**Background**

A consumer toy brand wants a remote-controlled dancing toy robot for children from six years: an astronaut with a head, two arms and two legs. It will be sold as a boxed gift. The brand has it made by a toy-moulding contractor. The contractor's presses run one colour at a time, and its line assembles by hand with screwdrivers and simple jigs.

**Goals**

- Glide, turn on the spot and shuffle in steps to music, on tables and hard floors. Gliding speed is at least 0.15 m/s.
- Play music, listen, and repeat speech.
- Obey a 38 kHz infrared handset, which is designed separately.
- Have a head and arms that move and hold a pose.
- Play for 40 minutes on one 3.7 V rechargeable supply, and recharge within 2.5 hours from a 5 V USB Type-C cable.
- Show white, dark grey and blue in the plastic itself, without paint.

**Constraints**

- Volume: 60,000 a year.
- Height: about 220 mm. With the arms lowered it must fit a carton 250 mm high and 90 mm deep inside.
- Mass: 350 g at most.
- Toy safety to ASTM F963: head and limbs withstand a twist of 0.45 N·m, and a pull of 67 N along their length.
- The battery is reached only with a tool, and its cover leaves no loose screw.
- A nudge that tilts the robot 10° backward must not topple it.
- No wire shows outside.
- Price: 12 US dollars ex works, packed, without the handset.

---

**What a dance asks of two legs**

The worst drive case is the whole 350 g (3.4 N) on one foot. With a rubber grip of about 0.8, that foot can push with 2.7 N. On a 20 mm wheel this is 27 mN·m, and more torque would only spin the tyre. At 0.15 m/s the wheel turns at 143 rpm.

The worst handling case is the safety test: 0.45 N·m at a joint, or 67 N along a limb and then across it. It has to size the stops and pivots of head and limbs.

| Choice | Taken | Alternative | Why the alternative loses |
|---|---|---|---|
| Moving | Driven wheels in both feet, free hips | True walking | The weight must shift 22.6 mm sideways over each foot, which needs extra driven axes at hips and ankles; the price rules them out |
| Motor | Upright, from foot into shin | Lying across the foot | Can and shaft are 34 mm long; the foot is 27 mm wide inside at the ankle |
| Reduction | 60:1 | 20:1, one stage fewer | 0.54 m/s, but only 9 mN·m |
| Arms and head | Posed by hand | Motor-driven | Each axis adds a motor, gears and a driver |

**Sixty to one inside a foot**

Each foot has a 130-size motor. A 9-tooth pinion turns a 20-tooth crown gear, and three 9:27 stages follow: 20/9 × 27 = 60. The stages fold back and forth on two shafts 9 mm apart, so the train fits inside the foot.

- Torque: 0.7 mN·m × 60 × 0.65 efficiency = 27 mN·m, and 33 at the driver's 0.56 A limit. That matches the need, and the tyres slip before the limit is reached.
- Speed: 13,000 rpm × 0.8 / 60 = 173 rpm, or 0.18 m/s.
- Tooth load: 33 mN·m / 6.75 mm = 4.9 N on the output gear.

Every mesh pairs acetal with nylon. The axles turn in greased moulded holes, which suits the price better than metal bushes.

The wheels stand 12.2 mm behind the ankle, and an idle roller stands 37.4 mm ahead of them. The heel reaches 19.3 mm behind the axle, 1.4 mm off the floor. It therefore lands after about 4° of backward tilt and catches a nudge.

**An upright body on free hips**

When one foot rolls ahead, its leg swings up to 8°. The foot then travels 78.5 × sin 8° = 11 mm. Free hips and ankles alone would let the torso fold, so two mechanisms guide them:

- A link inside each leg is hinged 8 mm ahead of the hip and ankle axes. This parallelogram keeps sole and torso parallel.
- A rocker in the pelvis sends one leg back as the other goes forward.

A 1.5 N spring behind each ankle takes up the play one way.

Both legs hang on one 5 mm steel shaft. A 67 N pull acts 12 mm outside the hip block: 67 × 12 / 12.3 mm³ = 65 MPa, which is low for steel. Pulled sideways at the ankle, the leg can load the shaft with 67 × 78.5 / 12.3 = 430 MPa. Whether it bears that depends on its hardening, which has yet to be specified; hip block and pelvis must be worked out for the same pull. The knees are rigid. A hollow tongue is clamped between two knuckles and keyed; link and leads pass through it.

**Joints that hold a pose**

An arm of about 21 g reaches 84 mm. With its mass at mid-reach it needs 9 mN·m to stay level. Each arm joint squeezes a 1.5 mm rubber ring to 1.15 mm; I estimate 70 mN·m of friction, to be tested. The neck has a larger ring, and its axis is vertical, so weight doesn't turn it.

Every hand-posed joint has a moulded stop. The elbow's has the shortest lever: 450 N·mm / 3 mm = 150 N on about 7.4 mm², or 20 MPa between acetal and ABS.

**One colour, one piece**

Single-colour presses and no paint mean that each colour is its own moulding. Waist band, ear rings, thigh covers and toe caps are therefore separate grey pieces. At 60,000 a year, moulds pay for all the shells.

| Pieces | Material | Process and what it asks |
|---|---|---|
| Helmet, torso, arm, leg and foot shells; grey trim | ABS | Injection moulding; walls 1.8 mm on head and torso, 1.5 mm on limbs; 0.7° draft |
| Visor, eye lenses | Polycarbonate | Injection moulding; tinted and opal |
| Hip block, rocker, shoulder stubs, elbow knuckles, gear cases, wheels, rollers | Acetal | Injection moulding; 0.55° in many bores |
| Gears | Acetal; crown and third gears PA6 | Injection moulding |
| Hands; discs; tyres | PVC; TPU; TPE | Injection moulding |
| Microphone boot | Silicone | Rubber moulding |
| Leg links | 301 stainless spring steel | Wire bending; one bend radius |
| Ankle springs | Spring steel | Coiling |
| Axles, gear shafts | C10C steel | Cold heading, knurling |
| Hip shaft | 23MnB4 steel | Cut, drilled and tapped |
| Boards; cell pad and slit rings | FR4; foam | Etched and reflowed; die-cut |

Hooks on ear rings and shoulder collars are formed through windows, which saves slides. Head and torso part front to back. Forearms, thighs and shins part along their middles, because their pivots and screws run across them.

**Power, sound and wires**

A 500 mAh pouch cell, 32 × 20 × 9 mm, lies in the back. Forty minutes allow an average of 0.5 Ah / 0.67 h = 0.75 A. Charging takes 0.3 A and stops play while the cable is in.

A 28 mm speaker sits behind the chest slots. The infrared receiver looks through the tinted visor, and the microphone sits in the visor below the eyes.

Two leads run down each leg through pelvis and knee. Six pass through the hollow neck, whose ±45° stop keeps them from winding up. The arms have none.

Between pelvis and thigh is a 0.7 mm slit, in which the bare motor leads could be glimpsed from below. A white foam ring, 0.65 mm thick and glued to the thigh round their slot, hides them.

**Building it and opening it**

1. Build each drive in its gear case and fit wheels and link. Lower the foot over it; add sole and toe cap.
2. Stick the slit ring to the thigh's inner half. Close thigh and shin round link and spring.
3. Build arms and head. Hang both legs on the hip shaft.
4. Lay button, speaker, legs, head and arms into the torso's front, and main and socket boards into its back. Plug the leads with the back held 50 mm off, then close it.
5. Bond the belly plate over the front waist band, then fit the cell and its cover.

Of 58 screws, 49 are the same 2.2 × 6.5 mm, which suits a hand line. Five screws release the back. The battery cover has a hook and one captive screw.

**Check against the brief**

- Moves and sound: gliding, turning, stepping, music and speech are provided for; to be tested.
- Infrared control: to be tested through the visor.
- Speed: to be tested; 0.18 m/s worked out, and 0.16 at 3.3 V.
- Holding a pose: to be tested.
- 40 minutes of play: to be tested against the 0.75 A average.
- Recharge: to be tested; 0.5 Ah / 0.3 A = 100 minutes, plus the final taper.
- Colours without paint: met; shells are moulded in white ABS, trim in dark grey ABS, and the discs on ears and ankles in blue TPU.
- Height and carton: met, at 219 mm high against about 220, and 73 mm deep; the carton has 250 and 90 mm inside.
- Mass: about 300 g estimated; to be weighed.
- Twist and pull: missed, since ASTM F963 also pulls across a limb, and there the arm can snap; twist and lengthwise pull are to be tested. Head and legs have still to be worked out for the pull across.
- Battery access: met; the cover needs a screwdriver, and its 1.8 mm hole keeps the screw's 2.2 mm thread from pulling out.
- 10° nudge: to be tested; I estimate toppling at about 18°.
- Hidden wires: met; the foam rings close the slits between pelvis and thighs to 0.05 mm round the motor leads.
- Price: not costed; parts, moulding, assembly and packing have to be priced against the 12 dollars before release. Two motors, posed arms, moulded bearings and one main screw size serve it.

Weak spots, of which I accept all but the first:

- The ear rings' hooks are marginal if a child pulls a ring straight out with 67 N. This stays open: they must be made thicker or wider until they bear it.
- Moves are timed without encoders, so dances drift.
- The gears are covered but not sealed.
- With its play taken up, the torso leans about 1.4° by estimate.

**An arm that can snap**

The slim elbow doesn't bear 67 N *across* the hand. At 67 mm this is 4.5 N·m, or about 160 MPa in a 7.2 × 4.8 mm acetal stem. Nor does the shoulder: with the arm raised sideways, the hand reaches 96 mm from the root of the 7 mm acetal stub, which makes 6.4 N·m, or about 190 MPa. Snapped, either leaves a jagged stump in a child's hands. Stem and stub, the sleeve and collar that hold them, and the arm's stops must be thickened until they bear this pull; their size has to be worked out, and the arm will look stouter.

The model that follows still has the slim arm joints. They hold up its release.

design.py (build123d, millimetres) builds the pieces and their assembly, and ends with product, the parts list, where each made piece names the folder of its shop programs. Its other words: bodies: what moves as one, the first standing still; joins: how the copies of a body hold; joints: a tree, each at 0 in the pose drawn; stops: copies that meet at the end of a range; loops: pins that close a linkage; couples: gears, screws, belts and cables; rolls: how it runs on the floor; springs: their two ends; cables: drawn only; order: each copy with the way it comes from, and how far; show: about six seconds of the product at work; along: threaded on before the wire is fixed; yearly: how many are made in a year; spec: the ratings, loads, sizes and flows of such a product; drives: what moves each axis; tools: tool points with their payload. Part 1 of 3:

FILE: design.py
"""Astronaut dancing robot: a remote-controlled toy biped with a wheel drive in each foot.

The robot looks toward -y; its left side is +x. Head and torso pieces are drawn on the robot's
upright axis, leg pieces on the floor under the ankle, arm pieces on their own joint.
Limbs are drawn for the left side. The infrared handset is a controller in a housing of its own, and is left out.
"""

import math
from bisect import bisect
from functools import cache
from itertools import accumulate

from build123d import *


# Mouldings
WALL = 1.8  # helmet and torso
LIMB_WALL = 1.5
DRAFT, FINE_DRAFT = 0.7, 0.55  # on walls; on pivots and in bores
GAP = 0.1  # between pieces that lie still
PLAY = 0.3  # between shells that move
RUN = 0.2  # on the diameter of a moulded pivot
CLOSE = 0.1  # on the diameter of the greased pivots that hold the robot upright
TIGHT = 0.05  # on the diameter of an acetal hub, which also has a knurl in it
PAST = 1.5  # a shell's room is drawn this far past its seam

# Tapping screws 2.2 and their posts
SCREW_D, PILOT_D, CLEAR_D, HEAD_D, HEAD_H = 2.2, 1.75, 2.4, 4.2, 1.8
SCREW_L, FLANGED_SCREW_L, FLANGE_D = 6.5, 8, 7
POST_D, WELL_D, BOSS_D = 4.4, 4.6, 7
NEST = 1  # a post enters the boss opposite, and locates the halves
SEAT = 2.5  # from the seam to the screw's head
PEG_D = 2.4
CORD, SQUEEZED = 1.5, 1.15  # rubber friction rings, free and fitted
PIVOT_D = 4.4

# Skeleton
NECK_Z = 160.6
SHOULDER_Z = 140.2
FLANK_X = 27.8
BALL_X = 43.4
UPPER_ARM = 22.8  # spread axis to elbow
FOREARM = 33.6  # elbow to cuff
WRIST_Y = 10  # the wrist's axis passes behind the elbow's
LEG_X, LEG_Y = 22.6, -3
HIP_Z, ANKLE_Z = 94, 15.5
KNEE_Y, KNEE_Z = 1.8, 65.8

# Travel and pose, in degrees
NECK_TURN = 45
SWING = (-60, 150)
SPREAD_RANGE, SPREAD = (10, 75), {1: 24, -1: 26}  # left and right
ELBOW_RANGE, BEND = (8, 98), {1: 37, -1: 31}  # of the wrist's axis, which stands 8 forward on a straight arm
WRIST_TURN = 90
STRIDE = 8

# Rows of a lofted skin: height, from and to along the seam, from and to across it, fullness (one number, or far and near side)
HELMET = [(160.2, -21, 21, -17, 17, 2.7), (161.6, -26, 26, -22.4, 22.5, (2.5, 2.9)), (166, -28.6, 28.6, -25.4, 26, (2.4, 2.9)),
          (176, -31.5, 31.5, -28.2, 30.3, (2.3, 2.8)), (187, -33.2, 33.2, -29, 33, (2.3, 2.8)), (197, -32.4, 32.4, -27.6, 32.8, (2.3, 2.8)),
          (205, -29.2, 29.2, -24.2, 29.8, (2.3, 2.8)), (211, -23.6, 23.6, -18.4, 24.4, (2.3, 2.7)), (214.6, -15, 15, -11.4, 15.6, 2.3), (216, -4, 4, -3, 4, 2)]
CHEST = [(121, -21.4, 21.4, -17, 15.6, 2.6), (128, -27, 27, -20.8, 17.6, 2.6), (135, -30.5, 30.5, -22.2, 18.8, 2.6), (142, -32, 32, -21.4, 19, 2.6),
         (149, -31.4, 31.4, -17.6, 18.8, 2.6), (154, -28.4, 28.4, -12.8, 17.2, 2.6), (158, -22, 22, -7.8, 12.4, 2.5), (160, -12, 12, -3.4, 5.4, 2.3)]
WAIST = [(97, -18.6, 18.6, -14.4, 13, 2.6), (110, -19.6, 19.6, -15.2, 13.6, 2.6), (118, -20.8, 20.8, -16.1, 14.4, 2.6), (131, -23.4, 23.4, -17.8, 16, 2.6)]
PELVIS = [(80.2, -12, 12, -5, 5, 3), (81.6, -14.5, 14.5, -9.6, 9.4, 3), (86, -17, 17, -13.6, 13, 3), (95, -21, 21, -16.4, 15, 3),
          (103, -23.2, 23.2, -17, 15.4, 2.8), (107.5, -23, 23, -17, 15.2, 2.6), (111.5, -20.4, 20.4, -15.8, 14, 2.6)]
THIGH = [(62, -10.6, 11, -11.4, 12, (5, 5)), (73, -12, 12, -11.6, 12.6, (5, 5.4)), (86, -12.8, 12.6, -11.7, 12.8, (4.6, 5)), (95, -12.4, 12.4, -11.6, 12.6, (4.2, 4.6)),
         (100.5, -10.6, 10.8, -9, 12.2, (4, 3.2)), (104.2, -7, 7.4, -3.6, 11, (3.6, 2.6)), (106, -2, 2.4, -0.8, 8.4, (3, 2.4))]
FOREARM_ROWS = [(-32, -2.2, 22.2, -11.9, 11.9, 2.2), (-26, -4.4, 23, -13.6, 13.6, 3), (-18, -5.6, 21.6, -14.2, 14.2, 3.4), (-10, -4.8, 17.4, -13.4, 13.4, 3.8),
                (-4, -3.4, 11.6, -12.4, 12.4, 4), (0, -1, 5, -11.4, 11.4, 4)]

# Helmet
CREST = [(0, 218.4, 12.6), (8, 217.5, 12.5), (14.5, 215.5, 12.3), (19, 212, 12), (21.6, 208, 11.8)]  # from the seam, height, half width
CREST_REAR = 1.3  # the crest is this much longer behind the seam
CHEEK_PLATE = [(24, 192.6), (28.6, 200.2), (33, 195), (33, 184), (24, 182.4)]
VISOR = [(14, 167, 40), (25.2, 168.6, 10), (27.2, 186, 40), (24.6, 198.6, 12), (13.2, 203.8), (10.6, 201.4)]
BROW = [(10, 200.6), (14.4, 204.2), (6, 205.8, 20)]
VISOR_SUNK, VISOR_T = 0.25, 1.6
BULKHEAD_Y, BULKHEAD_T, EYE_BOARD_Y = -15.6, 1.6, -12.6  # behind the visor
EYE_X, EYE_Y, EYE_Z, EYE_TURN, EYE_D, LENS_D = 14.4, -26.6, 185.6, 18, 18, 14.6
EYE_DEPTH = 3.6  # rim and lens
LAMP_X = EYE_X - EYE_DEPTH * math.sin(math.radians(EYE_TURN))
MIC_Z, MIC_Y, MIC_D, MIC_H, BOOT_D = 175.8, -25.6, 6, 2.7, 8
RECEIVER_Z = 191.2
VISOR_POSTS = [(0, 184), (0, 198.2)]
VISOR_PILOT_D = 1.95  # polycarbonate takes a wider pilot than ABS
HELMET_POSTS = [(s * x, z) for s in (1, -1) for x, z in ((19, 206), (19, 167.2))]
EAR_X, EAR_Z, EAR_TILT = 30.8, 183.3, 5.5
EAR_D, EAR_TOP_D, EAR_H, EAR_HOLE_D = 29, 19, 5.2, 9.6
DISC_D, DISC_H = 13, 3.1  # soft caps of ears and ankles
DISC_BEAD, DISC_GRIP = 0.1, 0.15  # their seats widen inward, and squeeze them
NECK_D, BIB_D, BIB_Z = 12, 31.7, 148.3
BIB_RIM = 2  # the raised edge round the dark collar
CHIN_W, CHIN_T = 26, 3  # the helmet's floor is thicker round the neck
NECK_LUG_W, NECK_STOP = 5.4, 6.5  # the pointed lug, and its flanks' distance from the axis
NECK_LIP = 1  # under the lug, the rear half of the neck's bearing

# Torso
BAND_Z, BAND_T = (110.2, 122.8), 1.3
CROTCH_X, CROTCH_Z = 10.2, 80.6
HIP_LINE = [(CROTCH_X, 99.4, 5), (24.5, 108.6)]
FLANK_PLATE = [(14, 120), (14.4, 125.6), (16.6, 129), (30, 136), (30, 120)]
BELLY = [(6.4, 99.8, 2), (16.2, 122.6), (16.2, 125), (14.4, 127.4)]
BELLY_FACE = [(4.4, 101.4, 1), (11.2, 123), (11.4, 125), (10.6, 126.6)]
BELLY_Y, BELLY_BACK, BELLY_SKIRT = (-18.6, -20.8), -13.4, -16.4  # its face, at tip and top
BELLY_RIM = [(6.6, 94.8, 4), (14.6, 112)]
BELLY_PEGS = [(0, 105.5), (-4.5, 120), (4.5, 120)]
BAND_PEGS = [(-4.5, 116.5), (4.5, 116.5)]
SLOT_Z, SLOT_PITCH, SLOT_W, SLOT_LENGTHS = 134.6, 2.1, 1, (3.4, 4.8)
BUTTON_Z, BUTTON_W, BUTTON_Y, WING_T = 143.6, 7, -17.3, 1
TACT_H, TACT_TRAVEL = 4.3, 0.25
BOARD_T = 1
KEY_POSTS = [(-8, BUTTON_Z - 0.3), (8, BUTTON_Z - 0.3)]
SPEAKER_D, SPEAKER_H, SPEAKER_RIM_H, SPEAKER_Y, SPEAKER_Z = 28, 5, 1.1, -9.3, 130
CLAMP_POSTS, CLAMP_T = [(-18.4, SPEAKER_Z), (18.4, SPEAKER_Z)], 1.4
COLLAR_POSTS = [(-20, 151.6), (20, 151.6)]
TORSO_POSTS = [*COLLAR_POSTS, (-11.5, 115), (11.5, 115), (0, 85.6)]
PACK_Y, PACK_Z = 22.4, 135.4  # the battery pack on the back
PACK = [(21.6, PACK_Z - 12.2, 2), (26.6, PACK_Z - 5, 3), (26.6, PACK_Z + 5, 3), (21.6, PACK_Z + 12.2, 2)]
BAY_W, BAY_H, BAY_Y, BAY_WALL = 40, 21.2, 11.4, 1.4
CELL_L, CELL_W, CELL_T, CELL_X, PAD_T = 32, 20, 9, -3.4, 1  # pouch cell 902030
COVER_POST, COVER_T = (23.2, PACK_Z), 1.4
COVER_HOOK_X, COVER_HOOK_W, COVER_HOOK_T, COVER_HOOK_LAP = -22.5, 6, 1.2, 1.6
CAPTIVE_L, CAPTIVE_NECK_D, CAPTIVE_NECK_L = 8, 1.6, 3  # the cover's screw
PLUG_WINDOW = (14.7, 9.4, 14)  # finger room round the cell's plug: its middle, width and height
MAIN_Y, MAIN_Z, MAIN_W, MAIN_H = 4.4, 132.8, 38, 27
MAIN_HOLES = [(-15.8, 10.3), (15.8, 10.3), (0, -3.5)]
SOCKET_Y, SOCKET_Z, USB_X, SWITCH_X, SWITCH_TRAVEL = 6.4, 105, -5.2, 5.8, 2
SOCKET_HOLES = [(-5, 6.6), (5, 6.6)]
CHARGE_LAMP, CHARGE_LAMP_D = (0, 2.9), 1.6  # on the socket board, and its window
USB_W, USB_T, USB_H = 8.9, 3.2, 8.8  # USB Type-C receptacle, mouth 8.4 x 2.6

# Hips
HIP_SHAFT_D, HIP_SHAFT_X, HIP_TUBE_D, HIP_TUBE_X = 5, 30.9, 8, 10.6  # one steel shaft carries both halves of both thighs
HIP_SLEEVE_D, HIP_SLEEVE_L = 8.2, 6
HIP_SCREW_D, HIP_SCREW_PITCH, HIP_SCREW_L, HIP_TAP_L, HIP_DRILL_L = 2.5, 0.45, 6, 7, 8.5
HIP_POST, HIP_LUG_Y, HIP_LUG_T, HIP_LUG_W = (0, 111), -6.2, 2.4, 7  # the hip block is screwed to the torso
LINK_Y, LINK_D, LINK_TUBE_D, LINK_TUBE_X = -8, 2, 4.6, 13
LINK_BEND = 4
LINK_PATH = [(3, LINK_Y, ANKLE_Z), (-10.7, LINK_Y, ANKLE_Z), (-10.7, -6.5, 46.5), (-2, -3.8, 54), (-2, -3.8, 72), (-2, LINK_Y, 84), (-2, LINK_Y, HIP_Z), (-17, LINK_Y, HIP_Z)]
ROCKER_Y, ROCKER_X, ROCKER_T, ROCKER_BALL = 8, 12.4, 2.4, 3.6
ROCKER_TILT = math.degrees(math.asin(ROCKER_Y * math.tan(math.radians(STRIDE)) / ROCKER_X))
LEAD_Z = 87  # the motor's leads pass from pelvis to thigh
LEAD_SLOT = (5.6, 3.4)  # in the thigh
SLIT_RING_T = 0.65  # foam round the leads, which hides them between pelvis and thigh

# Leg
THIGH_SIDE, THIGH_Z = 10.8, 64
THIGH_POSTS = [(1.5, 82), (5.2, 99)]
THIGH_COVER = [(-9.6, 72.4, 0.5), (-10.8, 90, 30), (-8, 102, 7), (8.6, 102, 5), (10.8, 90, 30), (9.8, 74.6, 1), (1.8, 78.4, 9)]
THIGH_COVER_H = 2.4
SNAP_Y, SNAP_Z, SNAP_W, SNAP_L, SNAP_T, BARB = 7.2, 88, 6, 8, 1.3, 0.6  # the cover's two snap arms
BARB_ANGLE = 60  # steep enough to hold, and still to be prised off
KNEE_R, KNEE_W, TONGUE_W = 7.5, 27, 10.6
KNEE_ARCH_W, KNEE_ARCH_H = 1.8, 1.4  # the raised arch between knee and thigh cover
TONGUE = [(-11.8, 67.4), (-11.8, 61.6, 7), (-7.6, 57), (9, 57, 3), (11.8, 62, 5), (11.8, 67.4)]
SHIN = [(2, 17.3, -18, 19), (22, 16.8, -17.4, 18.3), (27, 16.7, -14.6, 18.2), (46, 14.5, -10.9, 18), (56.6, 13.3, -8.8, 14.6), (60, 12.6, -7.4, 11.4)]  # height, half width, front, rear
SHIN_HEM = (23.6, 25.4)  # front and rear
SHIN_PANEL = [(9.4, 37.4, 2), (8.4, 59)]
SHIN_PEG = (9.2, 52.8)
SHIN_TABS, TAB_T, TAB_LAP = (37, 52), 1.2, 1.6  # they lap behind the other half's front, and keep it flush
LOBE_R, RING_D, RING_X = 12.6, 21, 18.4
RING_DISH = 1  # the ring is dished round the ankle's disc
ANKLE_D, ANKLE_SEAT = 5.2, 16.7
SOLE_Z, SOLE_T = 1.4, 1.25
BARREL_R, FOOT_X, INSTEP_R, INSTEP_W = 16.4, 15.05, 21.2, 16.4
HEEL_Y = 31.5  # the heel ends here
HEEL_PLAN = [(3, 35.2), (25.6, 18.6)]  # the bevel of the heel's corner
FOOT_SIDE = [(-37.4, SOLE_Z), (-37, 9.8, 1.5), (-33, 15.5), (-28.6, 19.2, 4), (-12, 21), (-10, 11.5), (HEEL_Y - 0.4, 11.5, 3), (HEEL_Y, SOLE_Z)]
FOOT_FRONT = [(17.8, SOLE_Z), (16.8, 10.3, 0.8), (14.3, 10.9, 0.6), (12.4, 20.2, 2.5), (0, 21.4)]
TOE_PLAN = [(25.6, -15.6), (5.6, -45.4)]  # the bevel of the toe's corner, on the sole
TOE_LINE = [(-19.4, SOLE_Z), (-24.4, 10), (-27.4, 10.8), (-30, 15.5)]
TOE_SCREW, TOE_LUG_W, TOE_SEAT = (-32.5, 9.6), 4.4, 3.7
SOLE_POSTS = [(-9, -15.4), (9, -15.4), (0, 25.6)]
# The spring behind each ankle presses with 1.5 N. It leans the leg against link and rocker, and so takes up their play one way
SPRING_Y, SPRING_Z, SPRING_L, SPRING_FREE = 14.6, 19, 10.2, 15
SPRING_D, SPRING_WIRE, SPRING_COILS = 3, 0.3, 13
PIP_D, PIP_H, POCKET_H = 2, 1.5, 1.1  # its seats on gear case and shin

# Foot drive
MODULE, SHIFT, BACKLASH = 0.5, 0.35, 0.1
PINION_TEETH, CROWN_TEETH, WHEEL_TEETH = 9, 20, 27
STAGE = WHEEL_TEETH / PINION_TEETH
RATIO = CROWN_TEETH / PINION_TEETH * STAGE**3
SHAFT_D, BORE_D = 2, 2.1
WHEEL_SEAT_D, AXLE_COLLAR_D, AXLE_COLLAR_T = 1.7, 2.8, 0.6  # the wheels' knurls, 1.85 across, pass through every bore
END_FLOAT = 0.1  # of each gear
WHEEL_D, RIM_D, WHEEL_X, WHEEL_W = 20, 16, 9.7, 3
AXLE_Z = WHEEL_D / 2
MOTOR_Y, MOTOR_Z = 3.2, 21.3
AXLE_Y = MOTOR_Y + MODULE * (PINION_TEETH + WHEEL_TEETH) / 2
TYRE_ROOM, WHEEL_SLOT_L = 0.9, 16  # under the foot's arch and in the sole; a tyre grows as it is stretched on its rim
ARCH_R = WHEEL_D / 2 + TYRE_ROOM + LIMB_WALL
ARCH_Y = AXLE_Y + ARCH_R + 0.2
MOTOR_D, MOTOR_FLATS, MOTOR_L, MOTOR_BOSS_D = 20.1, 15.1, 25, 6.1  # can size 130
MOTOR_TAB_X, MOTOR_TAB_L = 6.6, 3
CASE_X, CASE_WALL = 9.4, 1.3
CASE_POSTS = [(-8.1, 6.6), (-7.9, 21.1)]
CLIP_X, CLIP_Y, CLIP_Z, CLIP_GAP = 11.2, 7.1, (36, 40), 0.8  # on each motor strap a clip pinches one lead
PINION_Z, PINION_W = 14.2, 4.8
ROLLER_Y, ROLLER_D, ROLLER_W = -25.2, 7, 10

# Arm
COLLAR_D, COLLAR_TOP_D, COLLAR_H = 27.8, 21.6, 5
HUB_W, HUB_L, STUB_D, JOURNAL_D = 10.6, 6, 7, 8
STUB_LUG_W, STUB_LUG_R, STUB_LUG_T = 5, 6.6, 2
BALL_R = 12.4
SPREAD_D = 5.4  # the pivot in the ball
EYE_R = 10.6  # the stub's half disc in the ball's slot
ELBOW_D, ELBOW_W, KNUCKLE_W = 10.6, 27.2, 4.8
SLEEVE_Z = -UPPER_ARM + ELBOW_D / 2 + PLAY
SLEEVE_FLOOR = 2.4
ARM_PEG, ARM_POST = (-4.9, -12.9), (3.2, -9.5)  # they close the sleeve round the knuckle's stem
INSET_W, INSET_H, INSET_X, INSET_Z, INSET_TILT = 7.2, 10.4, 11.2, -7.4, 8
ELBOW_LUG_W, ELBOW_LUG_R, ELBOW_LUG_L, ELBOW_LUG_ARC = 1.6, 3.9, 4.6, 140
FOREARM_POSTS = [(5.5, -10.4), (8.6, -24.2)]
FOREARM_PANEL = [(9, -31), (11.8, -19, 30), (9.8, -5.4)]
CUFF_D, CUFF_END_D, WRIST_D = 26.2, 21.6, 5.4
FINGER = [(-0.4, -14), (3, -14), (2.8, -22.2, 2), (-5.2, -27.8, 1.4), (-7.2, -24.6, 1.4), (-0.8, -20.2, 0.4)]
FINGER_PITCH = 3.4
PALM = [(-2.8, -1.8, 1), (2.4, -1.8, 1), (3.6, -8, 8), (3.4, -16, 1), (-1.4, -16, 1), (-2, -9, 6)]

# ---------------------------------------------------------------- sketches and features

FRONT_BACK = Plane(origin=(0, 0, 0), x_dir=(0, 0, 1), z_dir=(0, 1, 0))  # shells that part at y = 0
SIDE_SIDE = Plane(origin=(0, 0, 0), x_dir=(0, 0, 1), z_dir=(-1, 0, 0))  # shells that part at x = 0 and are screwed across the limb, with a seam on its front
UP = (Align.CENTER, Align.CENTER, Align.MIN)


def slope(degrees):
    return math.tan(math.radians(degrees))


def polar(radius, degrees):
    return radius * math.cos(math.radians(degrees)), radius * math.sin(math.radians(degrees))


def both_sides(half):
    """The points of a half outline, and their mirror image."""
    return [*half, *[(-p[0], *p[1:]) for p in reversed(half) if p[0]]]


def oblong(at, width, height, radius=0.0):
    return [(at[0] + i * width / 2, at[1] + j * height / 2, radius) for i, j in ((-1, -1), (1, -1), (1, 1), (-1, 1))]


def outline(points, plane=Plane.XY, inset=0.0):
    """The sketch of a polygon. A point's third number rounds its corner; an inset moves every edge inward."""
    corners = [Vector(p[0], p[1]) for p in points]
    hand = math.copysign(1, sum(a.cross(b).Z for a, b in zip(corners, corners[1:] + corners[:1])))
    arcs = []
    for before, here, after, p in zip(corners[-1:] + corners[:-1], corners, corners[1:] + corners[:1], points):
        u, v = (here - before).normalized(), (after - here).normalized()
        here += Vector(-u.Y - v.Y, u.X + v.X) * (hand * inset / (1 + u.dot(v)))
        turn = math.atan2(u.cross(v).Z, u.dot(v))
        if len(p) > 2 and p[2]:
            radius = max(p[2] - inset * math.copysign(1, turn * hand), 0.2)
            run, rise = radius * math.tan(abs(turn) / 2), radius * (1 / math.cos(turn / 2) - 1)
            arcs.append([here - u * run, here + (v - u).normalized() * rise, here + v * run])
        else:
            arcs.append([here])
    edges = []
    for arc, following in zip(arcs, arcs[1:] + arcs[:1]):
        edges += [Edge.make_three_point_arc(*arc)] if len(arc) > 1 else []
        edges.append(Edge.make_line(arc[-1], following[0]))
    face = Face(Wire(edges))
    return plane * (face if hand > 0 else -face)


def square_to(axis, level):
    """The sketch plane square to an axis: (y, z) along x, (x, z) along y, (x, y) along z."""
    return {"x": Plane.YZ.offset(level), "y": Plane.XZ.offset(-level), "z": Plane.XY.offset(level)}[axis]


def prism(points, axis, start, end, draft=0.0, inset=0.0):
    """An outline drawn along an axis; with draft it narrows toward its end."""
    first = outline(points, square_to(axis, start), inset)
    if not draft:
        return Solid.extrude(first, Vector(*((end - start) * (a == axis) for a in "xyz")))
    last = outline(points, square_to(axis, end), inset + abs(end - start) * slope(draft))
    return Solid.make_loft([first.outer_wire(), last.outer_wire()], ruled=True)


def along(axis, at, level, way=1):
    """The place on an axis, given by the other two coordinates, with its z pointing one way or the other."""
    origin = [*at]
    origin.insert("xyz".index(axis), level)
    return Plane(origin, x_dir=(0, 0, 1) if axis != "z" else (1, 0, 0), z_dir=[way * (a == axis) for a in "xyz"]).location


def section(points):
    """The sketch of a turned shape, from (radius, height) points."""
    return outline(points, Plane.XZ)


def turned(points, place=Location()):
    return place * Solid.revolve(section(points), 360, Axis.Z)


def rod(d, axis, at, start, end, draft=0.0, lead=0.0):
    """A round pin or hole along an axis, d across at its start. A lead chamfers the start of a pin, or, if negative, flares a hole."""
    length = abs(end - start)
    mouth = [(d / 2 - lead, 0), (d / 2, abs(lead))] if lead else [(d / 2, 0)]
    return turned([(0, 0), *mouth, (d / 2 - length * slope(draft), length), (0, length)], along(axis, at, start, math.copysign(1, end - start)))


def block(x=(-99, 99), y=(-99, 99), z=(-99, 299)):
    return Solid.make_box(*(abs(b - a) for a, b in (x, y, z)), Plane((min(x), min(y), min(z))))


def cut(*shapes):
    add(shapes, mode=Mode.SUBTRACT)


def within(room, *features):
    """Posts and ribs, trimmed where they run into a shell's wall."""
    return room & Compound(list(features[0].fuse(*features[1:]).solids()) if len(features) > 1 else list(features[0].solids()))


def lug_room(width, reach, first, last, axis, start, end, draft=0.0):
    """The room that a radial lug sweeps between two angles; its ends are the lug's stops."""
    def rim(level, less):
        half, r = width / 2 - less, reach - less
        side = math.degrees(math.asin(half / r))
        arc = [polar(r, a) for a in (first - side, (first + last) / 2, last + side)]
        heel = [polar(half, last + 90), polar(half, first - 90)]
        if last - first > 180:
            heel = [polar(-half / math.sin(math.radians(last - first) / 2), (first + last) / 2)]
        sides = Wire.make_polygon([arc[-1], *heel, arc[0]], close=False)
        return square_to(axis, level) * Wire([Edge.make_three_point_arc(*arc), *sides.edges()])

    return Solid.make_loft([rim(start, 0), rim(end, abs(end - start) * slope(draft))], ruled=True)


def creased(part, edge):
    """Whether the faces at an edge meet at an angle."""
    a, b = [face.normal_at(edge @ 0.5) for face in part.faces() if any(edge.is_same(other) for other in face.edges())]
    return a.dot(b) < 0.99


def post(axis, at, tip, base):
    return rod(POST_D, axis, at, tip, base, -DRAFT, 0.3)


def pilot(axis, at, mouth, floor, d=PILOT_D):
    return rod(d, axis, at, mouth, floor, FINE_DRAFT, -0.25)


def boss(axis, at, side, seam=0.0):
    """The sleeve in the half from which a screw goes in."""
    return rod(BOSS_D, axis, at, seam, seam + side * 40, -DRAFT)


def well(axis, at, side, seam=0.0):
    """Through a boss: the nest of the post opposite, the screw's hole, and the well for its head."""
    r, hole = WELL_D / 2, CLEAR_D / 2
    return turned([(0, 0), (r + 0.3, 0), (r, 0.3), (r, NEST), (hole, NEST), (hole, SEAT), (r, SEAT), (r + 40 * slope(DRAFT), 42), (0, 42)], along(axis, at, seam, side))


# ---------------------------------------------------------------- lofted skins


def half_section(height, u0, u1, seam, crown, power, lean, square):
    """Half an outline from u0 to u1 along the seam, bulging to crown. Power 2 is an ellipse, 6 nearly square."""
    middle, half, high = (u0 + u1) / 2, (u1 - u0) / 2, crown - seam
    lean = min(lean * abs(high), 0.6 * half)
    turns = [k * math.pi / 200 for k in range(201)]
    rise = [abs(math.sin(t)) ** (2 / power) if 0 < k < 200 else 0 for k, t in enumerate(turns)]
    fine = [Vector(height, middle + (half - lean * r) * math.copysign(abs(math.cos(t)) ** (2 / power), math.cos(t)), seam + high * r) for t, r in zip(turns, rise)]
    run = [0, *accumulate((b - a).length for a, b in zip(fine, fine[1:]))]
    count = 24 if square else 16
    spots = [(bisect(run, s := run[-1] * k / count) - 1, s) for k in range(1, count)]
    points = [fine[0], *(fine[i] + (fine[i + 1] - fine[i]) * ((s - run[i]) / (run[i + 1] - run[i])) for i, s in spots), fine[-1]]
    ways = [Vector(0, -lean, way * high).normalized() * (run[-1] / count) for way in (1, -1)]
    return Wire([Edge.make_spline(points, ways, parameters=list(range(count + 1)), scale=False), Edge.make_line(fine[-1], fine[0])])


def even(rows, count=16):
    """Rows at even steps, on curves that pass through the given ones and never overshoot them."""
    steps = [math.hypot(b[0] - a[0], max(abs(v - u) for u, v in zip(a[1:4], b[1:4]))) for a, b in zip(rows, rows[1:])]
    rates = [[(v - u) / h for u, v in zip(a, b)] for a, b, h in zip(rows, rows[1:], steps)]
    slopes = [rates[0], *([2 * p * q / (p + q) if p * q > 0 else 0 for p, q in zip(a, b)] for a, b in zip(rates, rates[1:])), rates[-1]]
    out = []
    for i in range(count):
        s, k = i * sum(steps) / (count - 1), 0
        while k < len(steps) - 1 and s > steps[k]:
            s, k = s - steps[k], k + 1
        t, h = s / steps[k], steps[k]
        out.append([(1 + 2 * t) * (1 - t) ** 2 * a + t * (1 - t) ** 2 * h * p + t * t * (3 - 2 * t) * b + t * t * (t - 1) * h * q
                    for a, b, p, q in zip(rows[k], rows[k + 1], slopes[k], slopes[k + 1])])
    return out


def skin(rows, side, inset=0.0, at=FRONT_BACK):
    """The half of a lofted body on one side of its seam. With an inset it is the room inside, and reaches past the seam."""
    way = side * round(sum(at.z_dir))
    rows = even([(r[0], r[1], r[2], abs(r[3 + (side > 0)]), r[5][side < 0] if isinstance(r[5], tuple) else r[5]) for r in rows])
    sections, square = [], max(row[4] for row in rows) > 3.5
    for k, (height, u0, u1, crown, power) in enumerate(rows):
        a, b = rows[max(k - 1, 0)], rows[min(k + 1, len(rows) - 1)]
        grows = [sign * (b[i] - a[i]) / (b[0] - a[0]) for i, sign in ((1, -1), (2, 1), (3, 1))]
        mean = sum(grows) / 3
        lift = inset * mean / math.hypot(1, mean)
        less = [inset * min(math.hypot(1, g) - g * mean / math.hypot(1, mean), 1.5) for g in grows]
        lean = slope(2 if square else 1.2) * min(math.hypot(1, grows[1]), 3)
        sections.append(at * half_section(height + lift, u0 + less[0], u1 - less[1], -way * PAST * (inset > 0), way * max(crown - less[2], 0.3), power, lean, square))
    return Solid.make_loft(sections)


def trim(points, axis, side, inset=0.0, reach=40):
    """A drafted prism from the seam outward, which gives a skin its flat faces."""
    return prism(points, axis, -side * PAST * 2 * (inset > 0), side * reach, DRAFT, inset)


# ---------------------------------------------------------------- head


def crest(side, inset=0.0, narrower=0.0, rows=CREST):
    """The ridge over the helmet, lofted from the seam."""
    stretch = CREST_REAR if side > 0 else 1
    sections = []
    for y, top, half in rows:
        level = side * (y * stretch - inset * y / CREST[-1][0]) if y else -side * PAST * (inset > 0)
        ridge = [(half - narrower + 4, top - 8), (half - narrower, top, 1)]
        sections.append(outline(both_sides(ridge), square_to("y", level), inset).outer_wire())
    return Solid.make_loft(sections)


def ear_place(s):
    return Location((s * EAR_X, 0, EAR_Z), (0, s * (90 + EAR_TILT), 0))


def eye_place(s):
    return Pos(s * EYE_X, EYE_Y, EYE_Z) * Rot(0, 0, s * EYE_TURN) * Rot(90, 0, 0)


@cache
def helmet_form(side, inset=0.0):
    flats = both_sides([(EAR_X + (z - EAR_Z) * slope(EAR_TILT), z) for z in (NECK_Z, 230)])  # chin, and seats of the ears
    with BuildPart() as form:
        add(skin(HELMET, side, inset))
        add(crest(side, inset))
        if not inset:
            add(crest(side, 0, 3.8, [(y, top + 0.35, half) for y, top, half in CREST[:3]]) & block(z=(214.8, 230)))  # panel on the crest
        if not inset and side < 0:
            plates = [prism([(s * x, z) for x, z in CHEEK_PLATE], "y", -7, -40, DRAFT) for s in (1, -1)]
            add(within(skin(HELMET, side, -0.5), *plates, prism(both_sides(BROW), "y", -15, -40, DRAFT)))
        add(trim(flats, "y", side, inset), mode=Mode.INTERSECT)
    return form.part


def helmet_openings(side):
    """The holes in the seam: for the ears and the neck, and behind the neck the notch that limits its turn."""
    ears = [turned([(0, -3), (EAR_HOLE_D / 2, -3), (EAR_HOLE_D / 2, 12), (0, 12)], ear_place(s)) for s in (1, -1)]
    neck = rod(NECK_D + RUN, "z", (0, 0), NECK_Z - 20, NECK_Z + CHIN_T + 1)
    notch = prism(both_sides([(NECK_STOP + 0.08, -1), (NECK_STOP - 0.02, NECK_STOP + 0.4), (NECK_STOP / 2, NECK_STOP + 3, 3)]), "z", NECK_Z, NECK_Z + CHIN_T + 1)
    over_lip = prism(oblong((0, NECK_Z + NECK_LIP + CHIN_T), CHIN_W, 2 * CHIN_T), "y", -1, 30, FINE_DRAFT)
    return [*ears, neck, notch & over_lip] if side > 0 else [*ears, neck]


def chin_pad(side):
    return prism(oblong((0, NECK_Z + CHIN_T - 4), CHIN_W, 8, 1), "y", 0, side * 30, -FINE_DRAFT)


def face_pocket(inset=0.0):
    return prism(both_sides(VISOR), "y", BULKHEAD_Y - inset, -40, -DRAFT, inset)


@cache
def make_helmet_front():
    with BuildPart() as helmet:
        add(helmet_form(-1))
        cut(helmet_form(-1, WALL))
        webs = [prism(oblong((x, z - 2.6), POST_D - 0.4, 4.4), "y", BULKHEAD_Y + BULKHEAD_T - 0.2, -30, -DRAFT) for x, z in HELMET_POSTS if z > EYE_Z]
        add(within(helmet_form(-1, WALL / 2), face_pocket(-BULKHEAD_T), chin_pad(-1), *webs, *[post("y", at, NEST, -30) for at in HELMET_POSTS]))
        add([rod(BOSS_D, "y", at, EYE_BOARD_Y, BULKHEAD_Y + 1) for at in VISOR_POSTS])  # the eye board bears on these
        cut(face_pocket(), *helmet_openings(-1))
        for s in (1, -1):  # light cups, whose ends carry the lenses
            cup = rod(18.6, "y", (s * LAMP_X, EYE_Z), BULKHEAD_Y + 0.5, -30, DRAFT) - rod(15.2, "y", (s * LAMP_X, EYE_Z), BULKHEAD_Y, -31, -DRAFT)
            add(cup - eye_place(s) * block(z=(-EYE_DEPTH, 30)))
        with BuildSketch(square_to("y", BULKHEAD_Y)):  # holes in the bulkhead
            with Locations((-LAMP_X, EYE_Z), (LAMP_X, EYE_Z), (0, MIC_Z)):
                Circle(2.4)
            with Locations(*VISOR_POSTS):
                Circle(WELL_D / 2 + GAP)
            with Locations((0, RECEIVER_Z)):
                RectangleRounded(6.4, 5.6, 1)
        extrude(amount=BULKHEAD_Y - EYE_BOARD_Y, mode=Mode.SUBTRACT)
        cut(*[pilot("y", at, NEST, -9.5) for at in HELMET_POSTS])
    return helmet.part


@cache
def make_helmet_rear():
    with BuildPart() as helmet:
        add(helmet_form(1))
        cut(helmet_form(1, WALL))
        add(within(helmet_form(1, WALL / 2), chin_pad(1), *[boss("y", at, 1) for at in HELMET_POSTS]))
        cut(*helmet_openings(1), *[well("y", at, 1) for at in HELMET_POSTS])
    return helmet.part


def eye_holes():
    """Cones that open inward, so that the rims seat from behind."""
    return [turned([(0, 2), (EYE_D / 2 - 1.1, 2), (EYE_D / 2 + 1.7, -5), (0, -5)], eye_place(s)) for s in (1, -1)]


@cache
def make_visor():
    with BuildPart() as visor:
        add(skin(HELMET, -1, VISOR_SUNK))
        cut(skin(HELMET, -1, VISOR_SUNK + VISOR_T))
        feet = [prism(oblong((s * VISOR[2][0], EYE_Z - 1.6), 3.6, 4), "y", BULKHEAD_Y, -30, -DRAFT) for s in (1, -1)]  # they stand on the bulkhead
        add(within(skin(HELMET, -1, VISOR_SUNK + VISOR_T / 2), *feet))
        add(prism(both_sides(VISOR), "y", BULKHEAD_Y, -40, DRAFT, GAP), mode=Mode.INTERSECT)
        pocket = rod(BOOT_D + 2.2, "y", (0, MIC_Z), MIC_Y + 4.4, -40, -DRAFT)  # for the microphone
        add(within(skin(HELMET, -1, VISOR_SUNK + VISOR_T / 2), pocket, *[post("y", at, EYE_BOARD_Y, -40) for at in VISOR_POSTS]))
        cut(*eye_holes(), rod(BOOT_D - RUN, "y", (0, MIC_Z), MIC_Y + 4.4, MIC_Y, DRAFT, -0.3), rod(2.4, "y", (0, MIC_Z), MIC_Y, -40))
        cut(*[pilot("y", at, EYE_BOARD_Y, -24.6, VISOR_PILOT_D) for at in VISOR_POSTS])
    return visor.part


def make_eye_rim():
    outer, inner = EYE_D / 2, LENS_D / 2
    with BuildPart() as rim:
        revolve(section([(inner, -1), (outer - 0.8, -0.4), (outer - 0.2, -0.5), (outer + 0.9, -EYE_DEPTH + 0.6), (outer + 0.9, -EYE_DEPTH),
                         (inner + 1.1, -EYE_DEPTH), (inner + 1.1, -1.9), (inner, -1.9)]), Axis.Z)
    return rim.part


def make_eye_lens():
    r, flange = LENS_D / 2 - GAP, LENS_D / 2 + 1
    with BuildPart() as lens:
        revolve(section([(0, 0.5), (3.8, 0.5, 14), (r, -1.1), (r, -1.95), (flange, -1.95), (flange, -EYE_DEPTH), (r - 1.2, -EYE_DEPTH), (r - 1.3, -2.1), (3.1, -1, 14), (0, -1)]), Axis.Z)
    return lens.part


def make_microphone_boot():
    bore = MIC_D / 2 - 0.1
    with BuildPart() as boot:
        revolve(section([(0.9, 0), (BOOT_D / 2 - 0.4, 0), (BOOT_D / 2, 0.4), (BOOT_D / 2, MIC_H + 1.2), (bore, MIC_H + 1.2), (bore, 1), (0.9, 1)]), Axis.Z)
    return boot.part


EAR_HOOK_W, EAR_FLOOR = 4, EAR_H - DISC_H + 0.7


def ear_windows():
    """Openings under the disc, through which the mould forms the hooks."""
    return [block(x=(s * (EAR_HOLE_D / 2 - 0.6), s * (DISC_D / 2 - 0.3)), y=(-EAR_HOOK_W / 2, EAR_HOOK_W / 2), z=(-WALL - GAP, EAR_FLOOR + 0.1)) for s in (1, -1)]


def make_ear_ring():
    base, top, neck, low = EAR_D / 2, EAR_TOP_D / 2, EAR_HOLE_D / 2 - GAP, -WALL - GAP - 1.2
    with BuildPart() as ear:
        revolve(section([(base, 0), (base - 0.3, 1.9, 0.8), (top, EAR_H, 0.8), (DISC_D / 2 + 0.3, EAR_H), (DISC_D / 2, EAR_H - 0.3), (DISC_D / 2 + DISC_BEAD, EAR_FLOOR),
                         (neck - 1.8, EAR_FLOOR), (neck - 1.65, low), (neck - 0.1, low), (neck, EAR_FLOOR - 1.4), (DISC_D / 2 + 1.4, EAR_FLOOR - 1.4),
                         (DISC_D / 2 + 1.5, EAR_H - 1.5), (top - 0.4, EAR_H - 1.5), (base - 1.6, 1), (base - 1.5, 0)]), Axis.Z)
        for s in (1, -1):  # hooks behind the helmet's wall
            add(block(x=(s * (neck - 1), s * (DISC_D / 2 - 0.3)), y=(-EAR_HOOK_W / 2, EAR_HOOK_W / 2), z=(low, -WALL - GAP)))
        cut(*ear_windows())
    return ear.part


def make_blue_disc():
    r, bead = DISC_D / 2 + DISC_GRIP, DISC_D / 2 + DISC_GRIP + DISC_BEAD
    with BuildPart() as disc:
        revolve(section([(0, DISC_H), (3.4, DISC_H, 20), (r - 0.1, DISC_H - 0.9), (bead, 0.3), (r - 0.3, 0), (r - 1.2, 0), (r - 1.3, DISC_H - 1.7), (2.8, DISC_H - 1.1, 19), (0, DISC_H - 1.1)]), Axis.Z)
    return disc.part


NECK_RING_Z = NECK_Z + CHIN_T  # the friction ring lies on the helmet's floor


def neck_room(wall):
    r, top, bore = BIB_D / 2 - wall, NECK_Z - PLAY - wall, NECK_D / 2 - wall
    return turned([(0, BIB_Z - 20), (r + 1, BIB_Z - 20), (r - 0.6, top - 0.9, 1), (bore + 0.1, top, 0.8), (bore, NECK_RING_Z + 4), (0, NECK_RING_Z + 4)])


def make_neck_collar():
    r, neck, flange = BIB_D / 2, NECK_D / 2, NECK_RING_Z + SQUEEZED
    with BuildPart() as collar:
        revolve(section([(0, BIB_Z), (r, BIB_Z + 0.5), (r - 0.6, NECK_Z - 1.3, 2), (neck + 1.6, NECK_Z - PLAY), (neck + 1.4, NECK_Z - 0.05), (neck, NECK_Z), (neck, flange), (neck + 2, flange + 0.1),
                         (neck + 2, flange + 1.7), (0, flange + 2.1)]), Axis.Z)
        tip = NECK_STOP / math.cos(math.radians(NECK_TURN))
        point = prism(both_sides([(neck, tip - neck * slope(NECK_TURN)), (0, tip, 0.8)]), "z", BIB_Z, flange)
        low, high = NECK_Z + NECK_LIP + PLAY, NECK_RING_Z - GAP
        add(point & prism(oblong((0, (low + high) / 2), NECK_LUG_W, high - low), "y", 3, tip, FINE_DRAFT))  # stop lug
        x, z = COLLAR_POSTS[1]
        ears = both_sides([(r - 2, BIB_Z + 0.6), (x - 2, z - 3.8, 3), (x + 3.7, z - 3.8, 3.6), (x + 3.7, z + 3.8, 3.6), (r - 2, z + 4.4)])
        add(prism(ears, "y", 0, -4, DRAFT))  # ears on the torso's upper posts
        cut(*[rod(WELL_D, "y", at, 0, -4, -FINE_DRAFT) for at in COLLAR_POSTS])
        cut(neck_room(WALL))
    return collar.part


# ---------------------------------------------------------------- torso


def belly_pocket(inset=0.0):
    return prism(both_sides(BELLY), "y", -8, -30, -DRAFT, inset - GAP)


@cache
def torso_form(side, inset=0.0):
    flats = both_sides([(CROTCH_X, CROTCH_Z, 4.5), *HIP_LINE, (FLANK_X, 120), (FLANK_X, 170)])
    with BuildPart() as form:
        add(skin(CHEST, side, inset))
        add(skin(PELVIS, side, inset))
        if not inset:
            add(within(skin(CHEST, side, -0.45), *[prism([(s * x, z) for x, z in FLANK_PLATE], "y", 0, side * 30, DRAFT) for s in (1, -1)]))
            add(skin(CHEST, side, -0.4) & rod(BIB_D + 2 * (RUN + BIB_RIM), "z", (0, 0), BIB_Z - BIB_RIM, 170))
        if not inset and side < 0:
            add(skin(PELVIS, side, -0.9) & prism(both_sides(BELLY_RIM), "y", -10, -30, 3))
        cut(prism(oblong((0, sum(BAND_Z) / 2), 70, BAND_Z[1] - BAND_Z[0]), "y", -side * 4, side * 30, -DRAFT, -inset))  # groove for the waist band
        if side < 0:
            cut(belly_pocket(-inset))
        else:
            add(prism(both_sides(PACK), "y", 4 + inset, PACK_Y - inset, DRAFT, inset))  # battery pack
        add(skin(WAIST, side, BAND_T + inset))
        add(trim(flats, "y", side, inset), mode=Mode.INTERSECT)
    return form.part


def torso_openings(side):
    """The holes in the seam: neck, shoulders, and in the pelvis the hip block, the rocker and the motors' leads."""
    hub = [(x, SHOULDER_Z + z, 2) for x, z in (polar((HUB_W + RUN) / math.sqrt(2), a) for a in (0, 90, 180, 270))]
    tube, link = (HIP_TUBE_D + GAP) / 2, (LINK_TUBE_D - GAP / 2) / 2
    front = LEG_Y + LINK_Y - link
    hip = [(y, HIP_Z + z, *r) for z, y, *r in both_sides([(tube + 0.05, 1), (tube, LEG_Y - 1.7), (link + 0.06, LEG_Y - 3.5), (link, front, 2.2)])]
    rear = LEG_Y + ROCKER_Y + ROCKER_BALL / 2 + PLAY
    rocker = [(-1, HIP_Z - 3), (rear, HIP_Z - 2.8, 1), (rear, HIP_Z + 2.8, 1), (-1, HIP_Z + 3)]
    holes = [rod(BIB_D + 2 * RUN, "z", (0, 0), BIB_Z - 0.3, 190)]
    for s in (1, -1):
        holes.append(prism(hub, "x", s * (FLANK_X - WALL - 1), s * 60))
        holes.append(prism(hip if side < 0 else rocker, "x", s * (CROTCH_X - WALL - 1), s * (CROTCH_X + 1)))
        holes.append(rod(3.6, "x", (0, LEAD_Z), s * (CROTCH_X - WALL - 1), s * (CROTCH_X + 1)))
    return holes


KEY_Y = BUTTON_Y + TACT_H
CLAMP_Y = SPEAKER_Y + SPEAKER_RIM_H


def peg_hole(axis, at, mouth, floor):
    return rod(PEG_D, axis, at, mouth, floor)


def peg(axis, at, tip, base):
    return rod(PEG_D - 1.5 * GAP, axis, at, tip, base, -FINE_DRAFT, 0.3)


def button_hole():
    return prism(oblong((0, BUTTON_Z), BUTTON_W + 2 * RUN, BUTTON_W + 2 * RUN, 1.2), "y", -15, -24, DRAFT)


@cache
def make_torso_front():
    with BuildPart() as torso:
        add(torso_form(-1))
        cut(torso_form(-1, WALL))
        seat = rod(SPEAKER_D, "y", (0, SPEAKER_Z), SPEAKER_Y, -30, -DRAFT) - rod(SPEAKER_D - 2.6, "y", (0, SPEAKER_Z), SPEAKER_Y, -30, DRAFT)
        seat &= prism(oblong((0, SPEAKER_Z - 5), 40, 25), "y", SPEAKER_Y, -30, -DRAFT)  # open at the top, for the key board
        pad = prism(oblong((0, BUTTON_Z - 1.6), 10.4, 3.6), "y", BUTTON_Y - WING_T - PLAY, -30, -DRAFT)  # it keeps the button in, with play that leaves the switch open
        posts = [post("y", at, tip, -30) for places, tip in ((TORSO_POSTS, NEST), (KEY_POSTS, KEY_Y), (CLAMP_POSTS, CLAMP_Y), ([HIP_POST], HIP_LUG_Y)) for at in places]
        webs = [prism(oblong((s * (CROTCH_X - 1.2), BELLY[0][1] + 0.4), 2.4, 3.6), "y", -10.4, -30, -DRAFT) for s in (1, -1)]  # beside the belly's pocket
        add(within(torso_form(-1, WALL / 2), seat, pad, *webs, *posts))
        cut(*torso_openings(-1))
        with BuildSketch(square_to("y", -15)):
            for k in range(-4, 5):  # sound slots, short and long in turn
                with Locations((k * SLOT_PITCH, SLOT_Z)):
                    SlotOverall(SLOT_LENGTHS[k % 2], SLOT_W, rotation=90)
        extrude(amount=10, mode=Mode.SUBTRACT)
        cut(button_hole())
        cut(*[peg_hole("y", at, -20, -10.5) for at in BELLY_PEGS])
        cut(*[pilot("y", at, NEST, -7.5) for at in TORSO_POSTS], *[pilot("y", at, KEY_Y, KEY_Y - 6.1) for at in KEY_POSTS])
        cut(*[pilot("y", at, CLAMP_Y, CLAMP_Y - 6.5) for at in CLAMP_POSTS], pilot("y", HIP_POST, HIP_LUG_Y, HIP_LUG_Y - 6))
    return torso.part


MAIN_POSTS = [(x, MAIN_Z + z) for x, z in MAIN_HOLES]
SOCKET_POSTS = [(x, SOCKET_Z + z) for x, z in SOCKET_HOLES]
ROCKER_FACE = LEG_Y + ROCKER_Y + ROCKER_T / 2
PIVOT_END = LEG_Y + HIP_TUBE_D / 2 + HIP_TUBE_X * slope(FINE_DRAFT) + GAP / 4
CELL_PLUG = (15.4, PACK_Z)


def battery_bay(inset=0.0):
    return prism(oblong((0, PACK_Z), BAY_W, BAY_H, 1), "y", BAY_Y + inset, 30, -DRAFT, inset)


def hook_notch():
    """In the bay's end, for the cover's hook."""
    return prism(oblong((COVER_HOOK_X - GAP + 3, PACK_Z), 6, COVER_HOOK_W + 2 * RUN), "y", PACK_Y - WALL - COVER_HOOK_T - PLAY, 30, -DRAFT)

@cache
def make_torso_rear():
    with BuildPart() as torso:
        add(torso_form(1))
        cut(torso_form(1, WALL))
        bosses = [boss("y", at, 1) for at in TORSO_POSTS]
        posts = [post("y", at, tip, 30) for places, tip in ((MAIN_POSTS, MAIN_Y), (SOCKET_POSTS, SOCKET_Y), ([COVER_POST], PACK_Y - CAPTIVE_L - 0.5)) for at in places]
        pivot = turned([(0, PIVOT_END), (PIVOT_D / 2 - 0.05, PIVOT_END, 0.5), (PIVOT_D / 2, ROCKER_FACE + GAP), (2.7, ROCKER_FACE + GAP), (2.85, 18), (0, 18)], along("y", (0, HIP_Z), 0))
        brace = prism(oblong((0, HIP_Z - 4), 1.6, 5), "y", ROCKER_FACE + 0.5, 30, -DRAFT)
        add(within(torso_form(1, WALL / 2), battery_bay(-BAY_WALL), pivot, brace, *bosses, *posts))  # the rocker's pivot also holds the hip block forward
        cut(*torso_openings(1), battery_bay(), hook_notch(), *[well("y", at, 1) for at in TORSO_POSTS])
        with BuildSketch(square_to("y", BAY_Y - 2.7)):
            with Locations((USB_X, SOCKET_Z)):
                SlotOverall(USB_W + 0.6, USB_T + 0.6)
            with Locations((SWITCH_X, SOCKET_Z)):
                RectangleRounded(3 + SWITCH_TRAVEL, 2.5, 0.4)
            with Locations((CHARGE_LAMP[0], SOCKET_Z + CHARGE_LAMP[1])):
                Circle(CHARGE_LAMP_D / 2)
            with Locations((PLUG_WINDOW[0], PACK_Z - 1.6)):
                RectangleRounded(*PLUG_WINDOW[1:], 1)
            with Locations(*BAND_PEGS):
                Circle(PEG_D / 2)
        extrude(amount=-9, mode=Mode.SUBTRACT)
        cut(*[pilot("y", at, MAIN_Y, MAIN_Y + 6.05) for at in MAIN_POSTS], *[pilot("y", at, SOCKET_Y, SOCKET_Y + 8) for at in SOCKET_POSTS])
        cut(pilot("y", COVER_POST, PACK_Y, PACK_Y - CAPTIVE_L + 0.7), rod(2.4, "y", (0, HIP_Z), PIVOT_END, 13, DRAFT))
    return torso.part


@cache
def waist_band(side):
    with BuildPart() as band:
        add(skin(WAIST, side))
        cut(skin(WAIST, side, BAND_T - GAP))
        add(prism(oblong((0, sum(BAND_Z) / 2), 70, BAND_Z[1] - BAND_Z[0]), "y", -side, side * 30, DRAFT, GAP), mode=Mode.INTERSECT)
        if side > 0:
            add(within(skin(WAIST, side, BAND_T / 2), *[peg("y", at, 10.2, 20) for at in BAND_PEGS]))
            cut(*[rod(WELL_D + 0.4, "y", at, 5, 20) for at in TORSO_POSTS if BAND_Z[0] < at[1] < BAND_Z[1]])  # for the driver
        else:  # the belly plate's pegs pass through
            cut(*[rod(PEG_D + RUN, "y", at, -10, -20) for at in BELLY_PEGS[1:]])
    return band.part


def make_waist_band_front():
    return waist_band(-1)


def make_waist_band_rear():
    return waist_band(1)


def belly_form(inset=0.0):
    lean = math.degrees(math.atan((BELLY_Y[0] - BELLY_Y[1]) / (BELLY_FACE[-1][1] - BELLY_FACE[0][1])))
    face = Plane(origin=(0, BELLY_Y[0] + inset, BELLY_FACE[0][1]), x_dir=(1, 0, 0), z_dir=(0, -math.cos(math.radians(lean)), -math.sin(math.radians(lean))))
    top = outline([(x, z - BELLY_FACE[0][1], *r) for x, z, *r in both_sides(BELLY_FACE)], face, inset * 0.6)
    base, skirt = (outline(both_sides(BELLY), square_to("y", y), inset + (BELLY_BACK - y) * slope(DRAFT)) for y in (BELLY_BACK + bool(inset), BELLY_SKIRT + inset / 2))
    return Solid.make_loft([base.outer_wire(), skirt.outer_wire(), top.outer_wire()], ruled=True)


@cache
def make_belly_plate():
    with BuildPart() as plate:
        add(belly_form())
        fillet(plate.faces().sort_by(Axis.Y)[0].edges(), 0.6)
        cut(belly_form(LIMB_WALL), skin(WAIST, -1, -GAP))
        add([peg("y", at, -11, BELLY_Y[0] + 0.4 - (at[1] - BELLY_FACE[0][1]) * 0.08) for at in BELLY_PEGS])
        cut(prism(both_sides([(5, 125.4), (6.8, 127.6)]), "y", -20.1, -30))  # nail notch in its top edge
    return plate.part


@cache
def make_chest_button():
    with BuildPart() as button:
        add(skin(CHEST, -1, -0.3) & prism(oblong((0, BUTTON_Z), BUTTON_W, BUTTON_W, 1), "y", BUTTON_Y, -30, DRAFT))
        with BuildSketch(square_to("y", BUTTON_Y)):  # wings
            with Locations((0, BUTTON_Z - 1.6)):
                Rectangle(10, 3)
        extrude(amount=WING_T)
    return button.part


def make_speaker_clamp():
    r = SPEAKER_D / 2
    with BuildPart() as clamp:
        revolve(section([(r - 1.6, 0), (r + GAP, 0), (r + GAP, -SPEAKER_RIM_H + 0.3), (r + 0.4, -SPEAKER_RIM_H), (r + 1.4, -SPEAKER_RIM_H), (r + 1.4, CLAMP_T), (r - 1.6, CLAMP_T)]), Axis.Z)
        with BuildSketch():
            SlotCenterToCenter(CLAMP_POSTS[1][0] - CLAMP_POSTS[0][0], 5.4)
            Circle(r + 0.5, mode=Mode.SUBTRACT)
        extrude(amount=CLAMP_T)
        with Locations(*[(x, 0, CLAMP_T) for x, _ in CLAMP_POSTS]):
            Hole(CLEAR_D / 2)
    return clamp.part


def hook_window():
    """The notch in the cover's end, through which the mould forms the hook."""
    return block(x=(COVER_HOOK_X, -40), y=(-COVER_HOOK_W / 2, COVER_HOOK_W / 2), z=(-WALL - GAP, 9))


def make_battery_cover():
    toe, low = COVER_HOOK_X - COVER_HOOK_LAP - GAP, -WALL - GAP - COVER_HOOK_T
    with BuildPart() as cover:
        extrude(outline([(x, z - PACK_Z, r) for x, z, r in both_sides(PACK)], inset=0.25), COVER_T, dir=(0, 0, 1))
        fillet(cover.edges().group_by(Axis.Z)[-1], 0.8)
        with BuildSketch():  # two lips locate it in the bay, clear of the cell
            with Locations((CELL_X + CELL_L / 2 + 3, BAY_H / 2 - 0.6), (CELL_X + CELL_L / 2 + 3, 0.6 - BAY_H / 2)):
                Rectangle(4, 1.1)
        extrude(amount=-2)
        with BuildSketch(Plane.XZ):  # one end hooks under the torso's wall
            add(outline([(toe, 0), (toe, low, 0.4), (COVER_HOOK_X + COVER_HOOK_T, low, 0.8), (COVER_HOOK_X + COVER_HOOK_T + 0.1, 0)]))
        extrude(amount=COVER_HOOK_W / 2, both=True)
        cut(hook_window())
        with Locations((COVER_POST[0], 0, COVER_T)):  # the screw's neck turns in this hole, and its thread can't pull back through
            Hole((CAPTIVE_NECK_D + RUN) / 2)
    return cover.part


PAD = oblong((0, 0), CELL_L - 6, CELL_W - 4, 2)


def make_cell_pad():
    with BuildPart() as pad:
        extrude(outline(PAD), PAD_T)
    return pad.part


def make_hip_block():
    lug_y, lug_z = HIP_LUG_Y - LEG_Y + HIP_LUG_T / 2, HIP_POST[1] - HIP_Z
    with BuildPart() as hips:
        add(rod(HIP_TUBE_D, "x", (0, 0), HIP_TUBE_X, 0, -FINE_DRAFT, 0.3))
        add(rod(LINK_TUBE_D, "x", (LINK_Y, 0), 0, LINK_TUBE_X, FINE_DRAFT))
        add(prism(oblong((LINK_Y / 2 - 0.9, 0), 4, 2.2), "x", 0, CROTCH_X, DRAFT))  # web
        add(prism(oblong((0, -4), 1.5, 2.6), "x", 0, CROTCH_X - WALL - 0.25, DRAFT))  # fin between the pelvis's walls
        add(prism(oblong((lug_y, (lug_z + 5) / 2), HIP_LUG_T, lug_z + 1), "x", 0, HIP_LUG_W / 2, FINE_DRAFT))  # lug for the screw
        cut(rod(HIP_SHAFT_D + TIGHT, "x", (0, 0), HIP_TUBE_X, 0, FINE_DRAFT, -0.3))  # it narrows to 0.15 under the shaft's size
        cut(rod(LINK_D + RUN + GAP / 2, "x", (LINK_Y, 0), LINK_TUBE_X, 1, 0.6, -0.3))
        mirror(about=Plane.YZ)
        cut(rod(CLEAR_D, "y", (0, lug_z), -9, 9))
    return hips.part


def make_hip_shaft():
    thread, core = HIP_SCREW_D / 2, (HIP_SCREW_D - HIP_SCREW_PITCH) / 2
    with BuildPart() as shaft:
        Cylinder(HIP_SHAFT_D / 2, 2 * HIP_SHAFT_X)
        chamfer(shaft.edges().filter_by(GeomType.CIRCLE), 0.4)
        for s in (1, -1):  # tapped M2.5
            cut(turned([(0, 0), (thread, 0), (thread, HIP_TAP_L), (core, HIP_TAP_L), (core, HIP_DRILL_L), (0, HIP_DRILL_L + core * slope(31))], along("z", (0, 0), s * HIP_SHAFT_X, -s)))
    return shaft.part


def make_rocker():
    with BuildPart() as rocker:
        with BuildSketch():
            Circle(3.8)
            add(outline(both_sides([(2.6, -2.5), (ROCKER_X, -1.1), (ROCKER_X, 1.1), (2.6, 2.5)])))
        extrude(amount=ROCKER_T / 2, both=True)
        nose = LEG_Y + ROCKER_Y - PIVOT_END - GAP
        add(rod(7, "z", (0, 0), 0, nose, DRAFT))  # hub
        cut(rod(PIVOT_D + CLOSE, "z", (0, 0), -ROCKER_T / 2, nose, FINE_DRAFT, -0.3))
        for s in (1, -1):
            with Locations((s * ROCKER_X, 0, 0)):
                Sphere(ROCKER_BALL / 2, rotation=(0, 90, 0))
    return rocker.part


# ---------------------------------------------------------------- arms


def mirrored(piece):
    with BuildPart() as other:
        add(piece.mirror(Plane.YZ))
    return other.part


COLLAR_FLOOR = 1.2  # of the recess in which the stub's lug runs
HUB_END = 1.3
HOOK_W, HOOK_R, HOOK_T = 4, 7.1, 2.4


def collar_windows():
    """Openings behind the ball, through which the mould forms the hooks."""
    inner = HUB_W / 2 - GAP
    return [prism(oblong((0, s * (inner + HOOK_R) / 2), HOOK_W, HOOK_R - inner), "z", -WALL - 2 * GAP, COLLAR_H + 1, -FINE_DRAFT) for s in (1, -1)]


def make_shoulder_collar():
    base, top, centre = COLLAR_D / 2, COLLAR_TOP_D / 2, BALL_X - FLANK_X
    half = (SWING[1] - SWING[0]) / 2
    with BuildPart() as collar:
        revolve(section([(0, 0), (HOOK_R + 1.1, 0), (HOOK_R + 1.3, 2.9), (top - 0.8, COLLAR_H - 1.4), (base - 1.6, 1), (base - 1.5, 0), (base, 0), (base - 0.3, 1.7, 1),
                         (top, COLLAR_H, 0.8), (0, COLLAR_H)]), Axis.Z)
        with Locations((0, 0, centre)):
            Sphere(BALL_R + PLAY, mode=Mode.SUBTRACT)
        add(prism(oblong((0, 0), HUB_W, HUB_W, 2), "z", 0, -HUB_L, DRAFT))  # square hub, clocked in the torso
        for s in (1, -1):  # hooks behind the torso's wall
            add(block(x=(-HOOK_W / 2, HOOK_W / 2), y=(s * (HUB_W / 2 - 0.5), s * HOOK_R), z=(-WALL - 2 * GAP, -WALL - 2 * GAP - HOOK_T)))
        cut(*collar_windows(), lug_room(STUB_LUG_W, STUB_LUG_R + PLAY, -half, half, "z", COLLAR_FLOOR, 9, -FINE_DRAFT))
        cut(rod(JOURNAL_D + RUN / 2, "z", (0, 0), HUB_END - HUB_L, 9, -FINE_DRAFT), rod(PIVOT_D + RUN, "z", (0, 0), 0, -9))
        for a in (45, -45):  # index notches in the rim
            cut(rod(2.4, "z", polar(base - 0.2, a), 1.5, 6))
    return collar.part


STUB_END = FLANK_X - HUB_L - BALL_X
EYE_HUB = 2  # half the width of the stub's hub
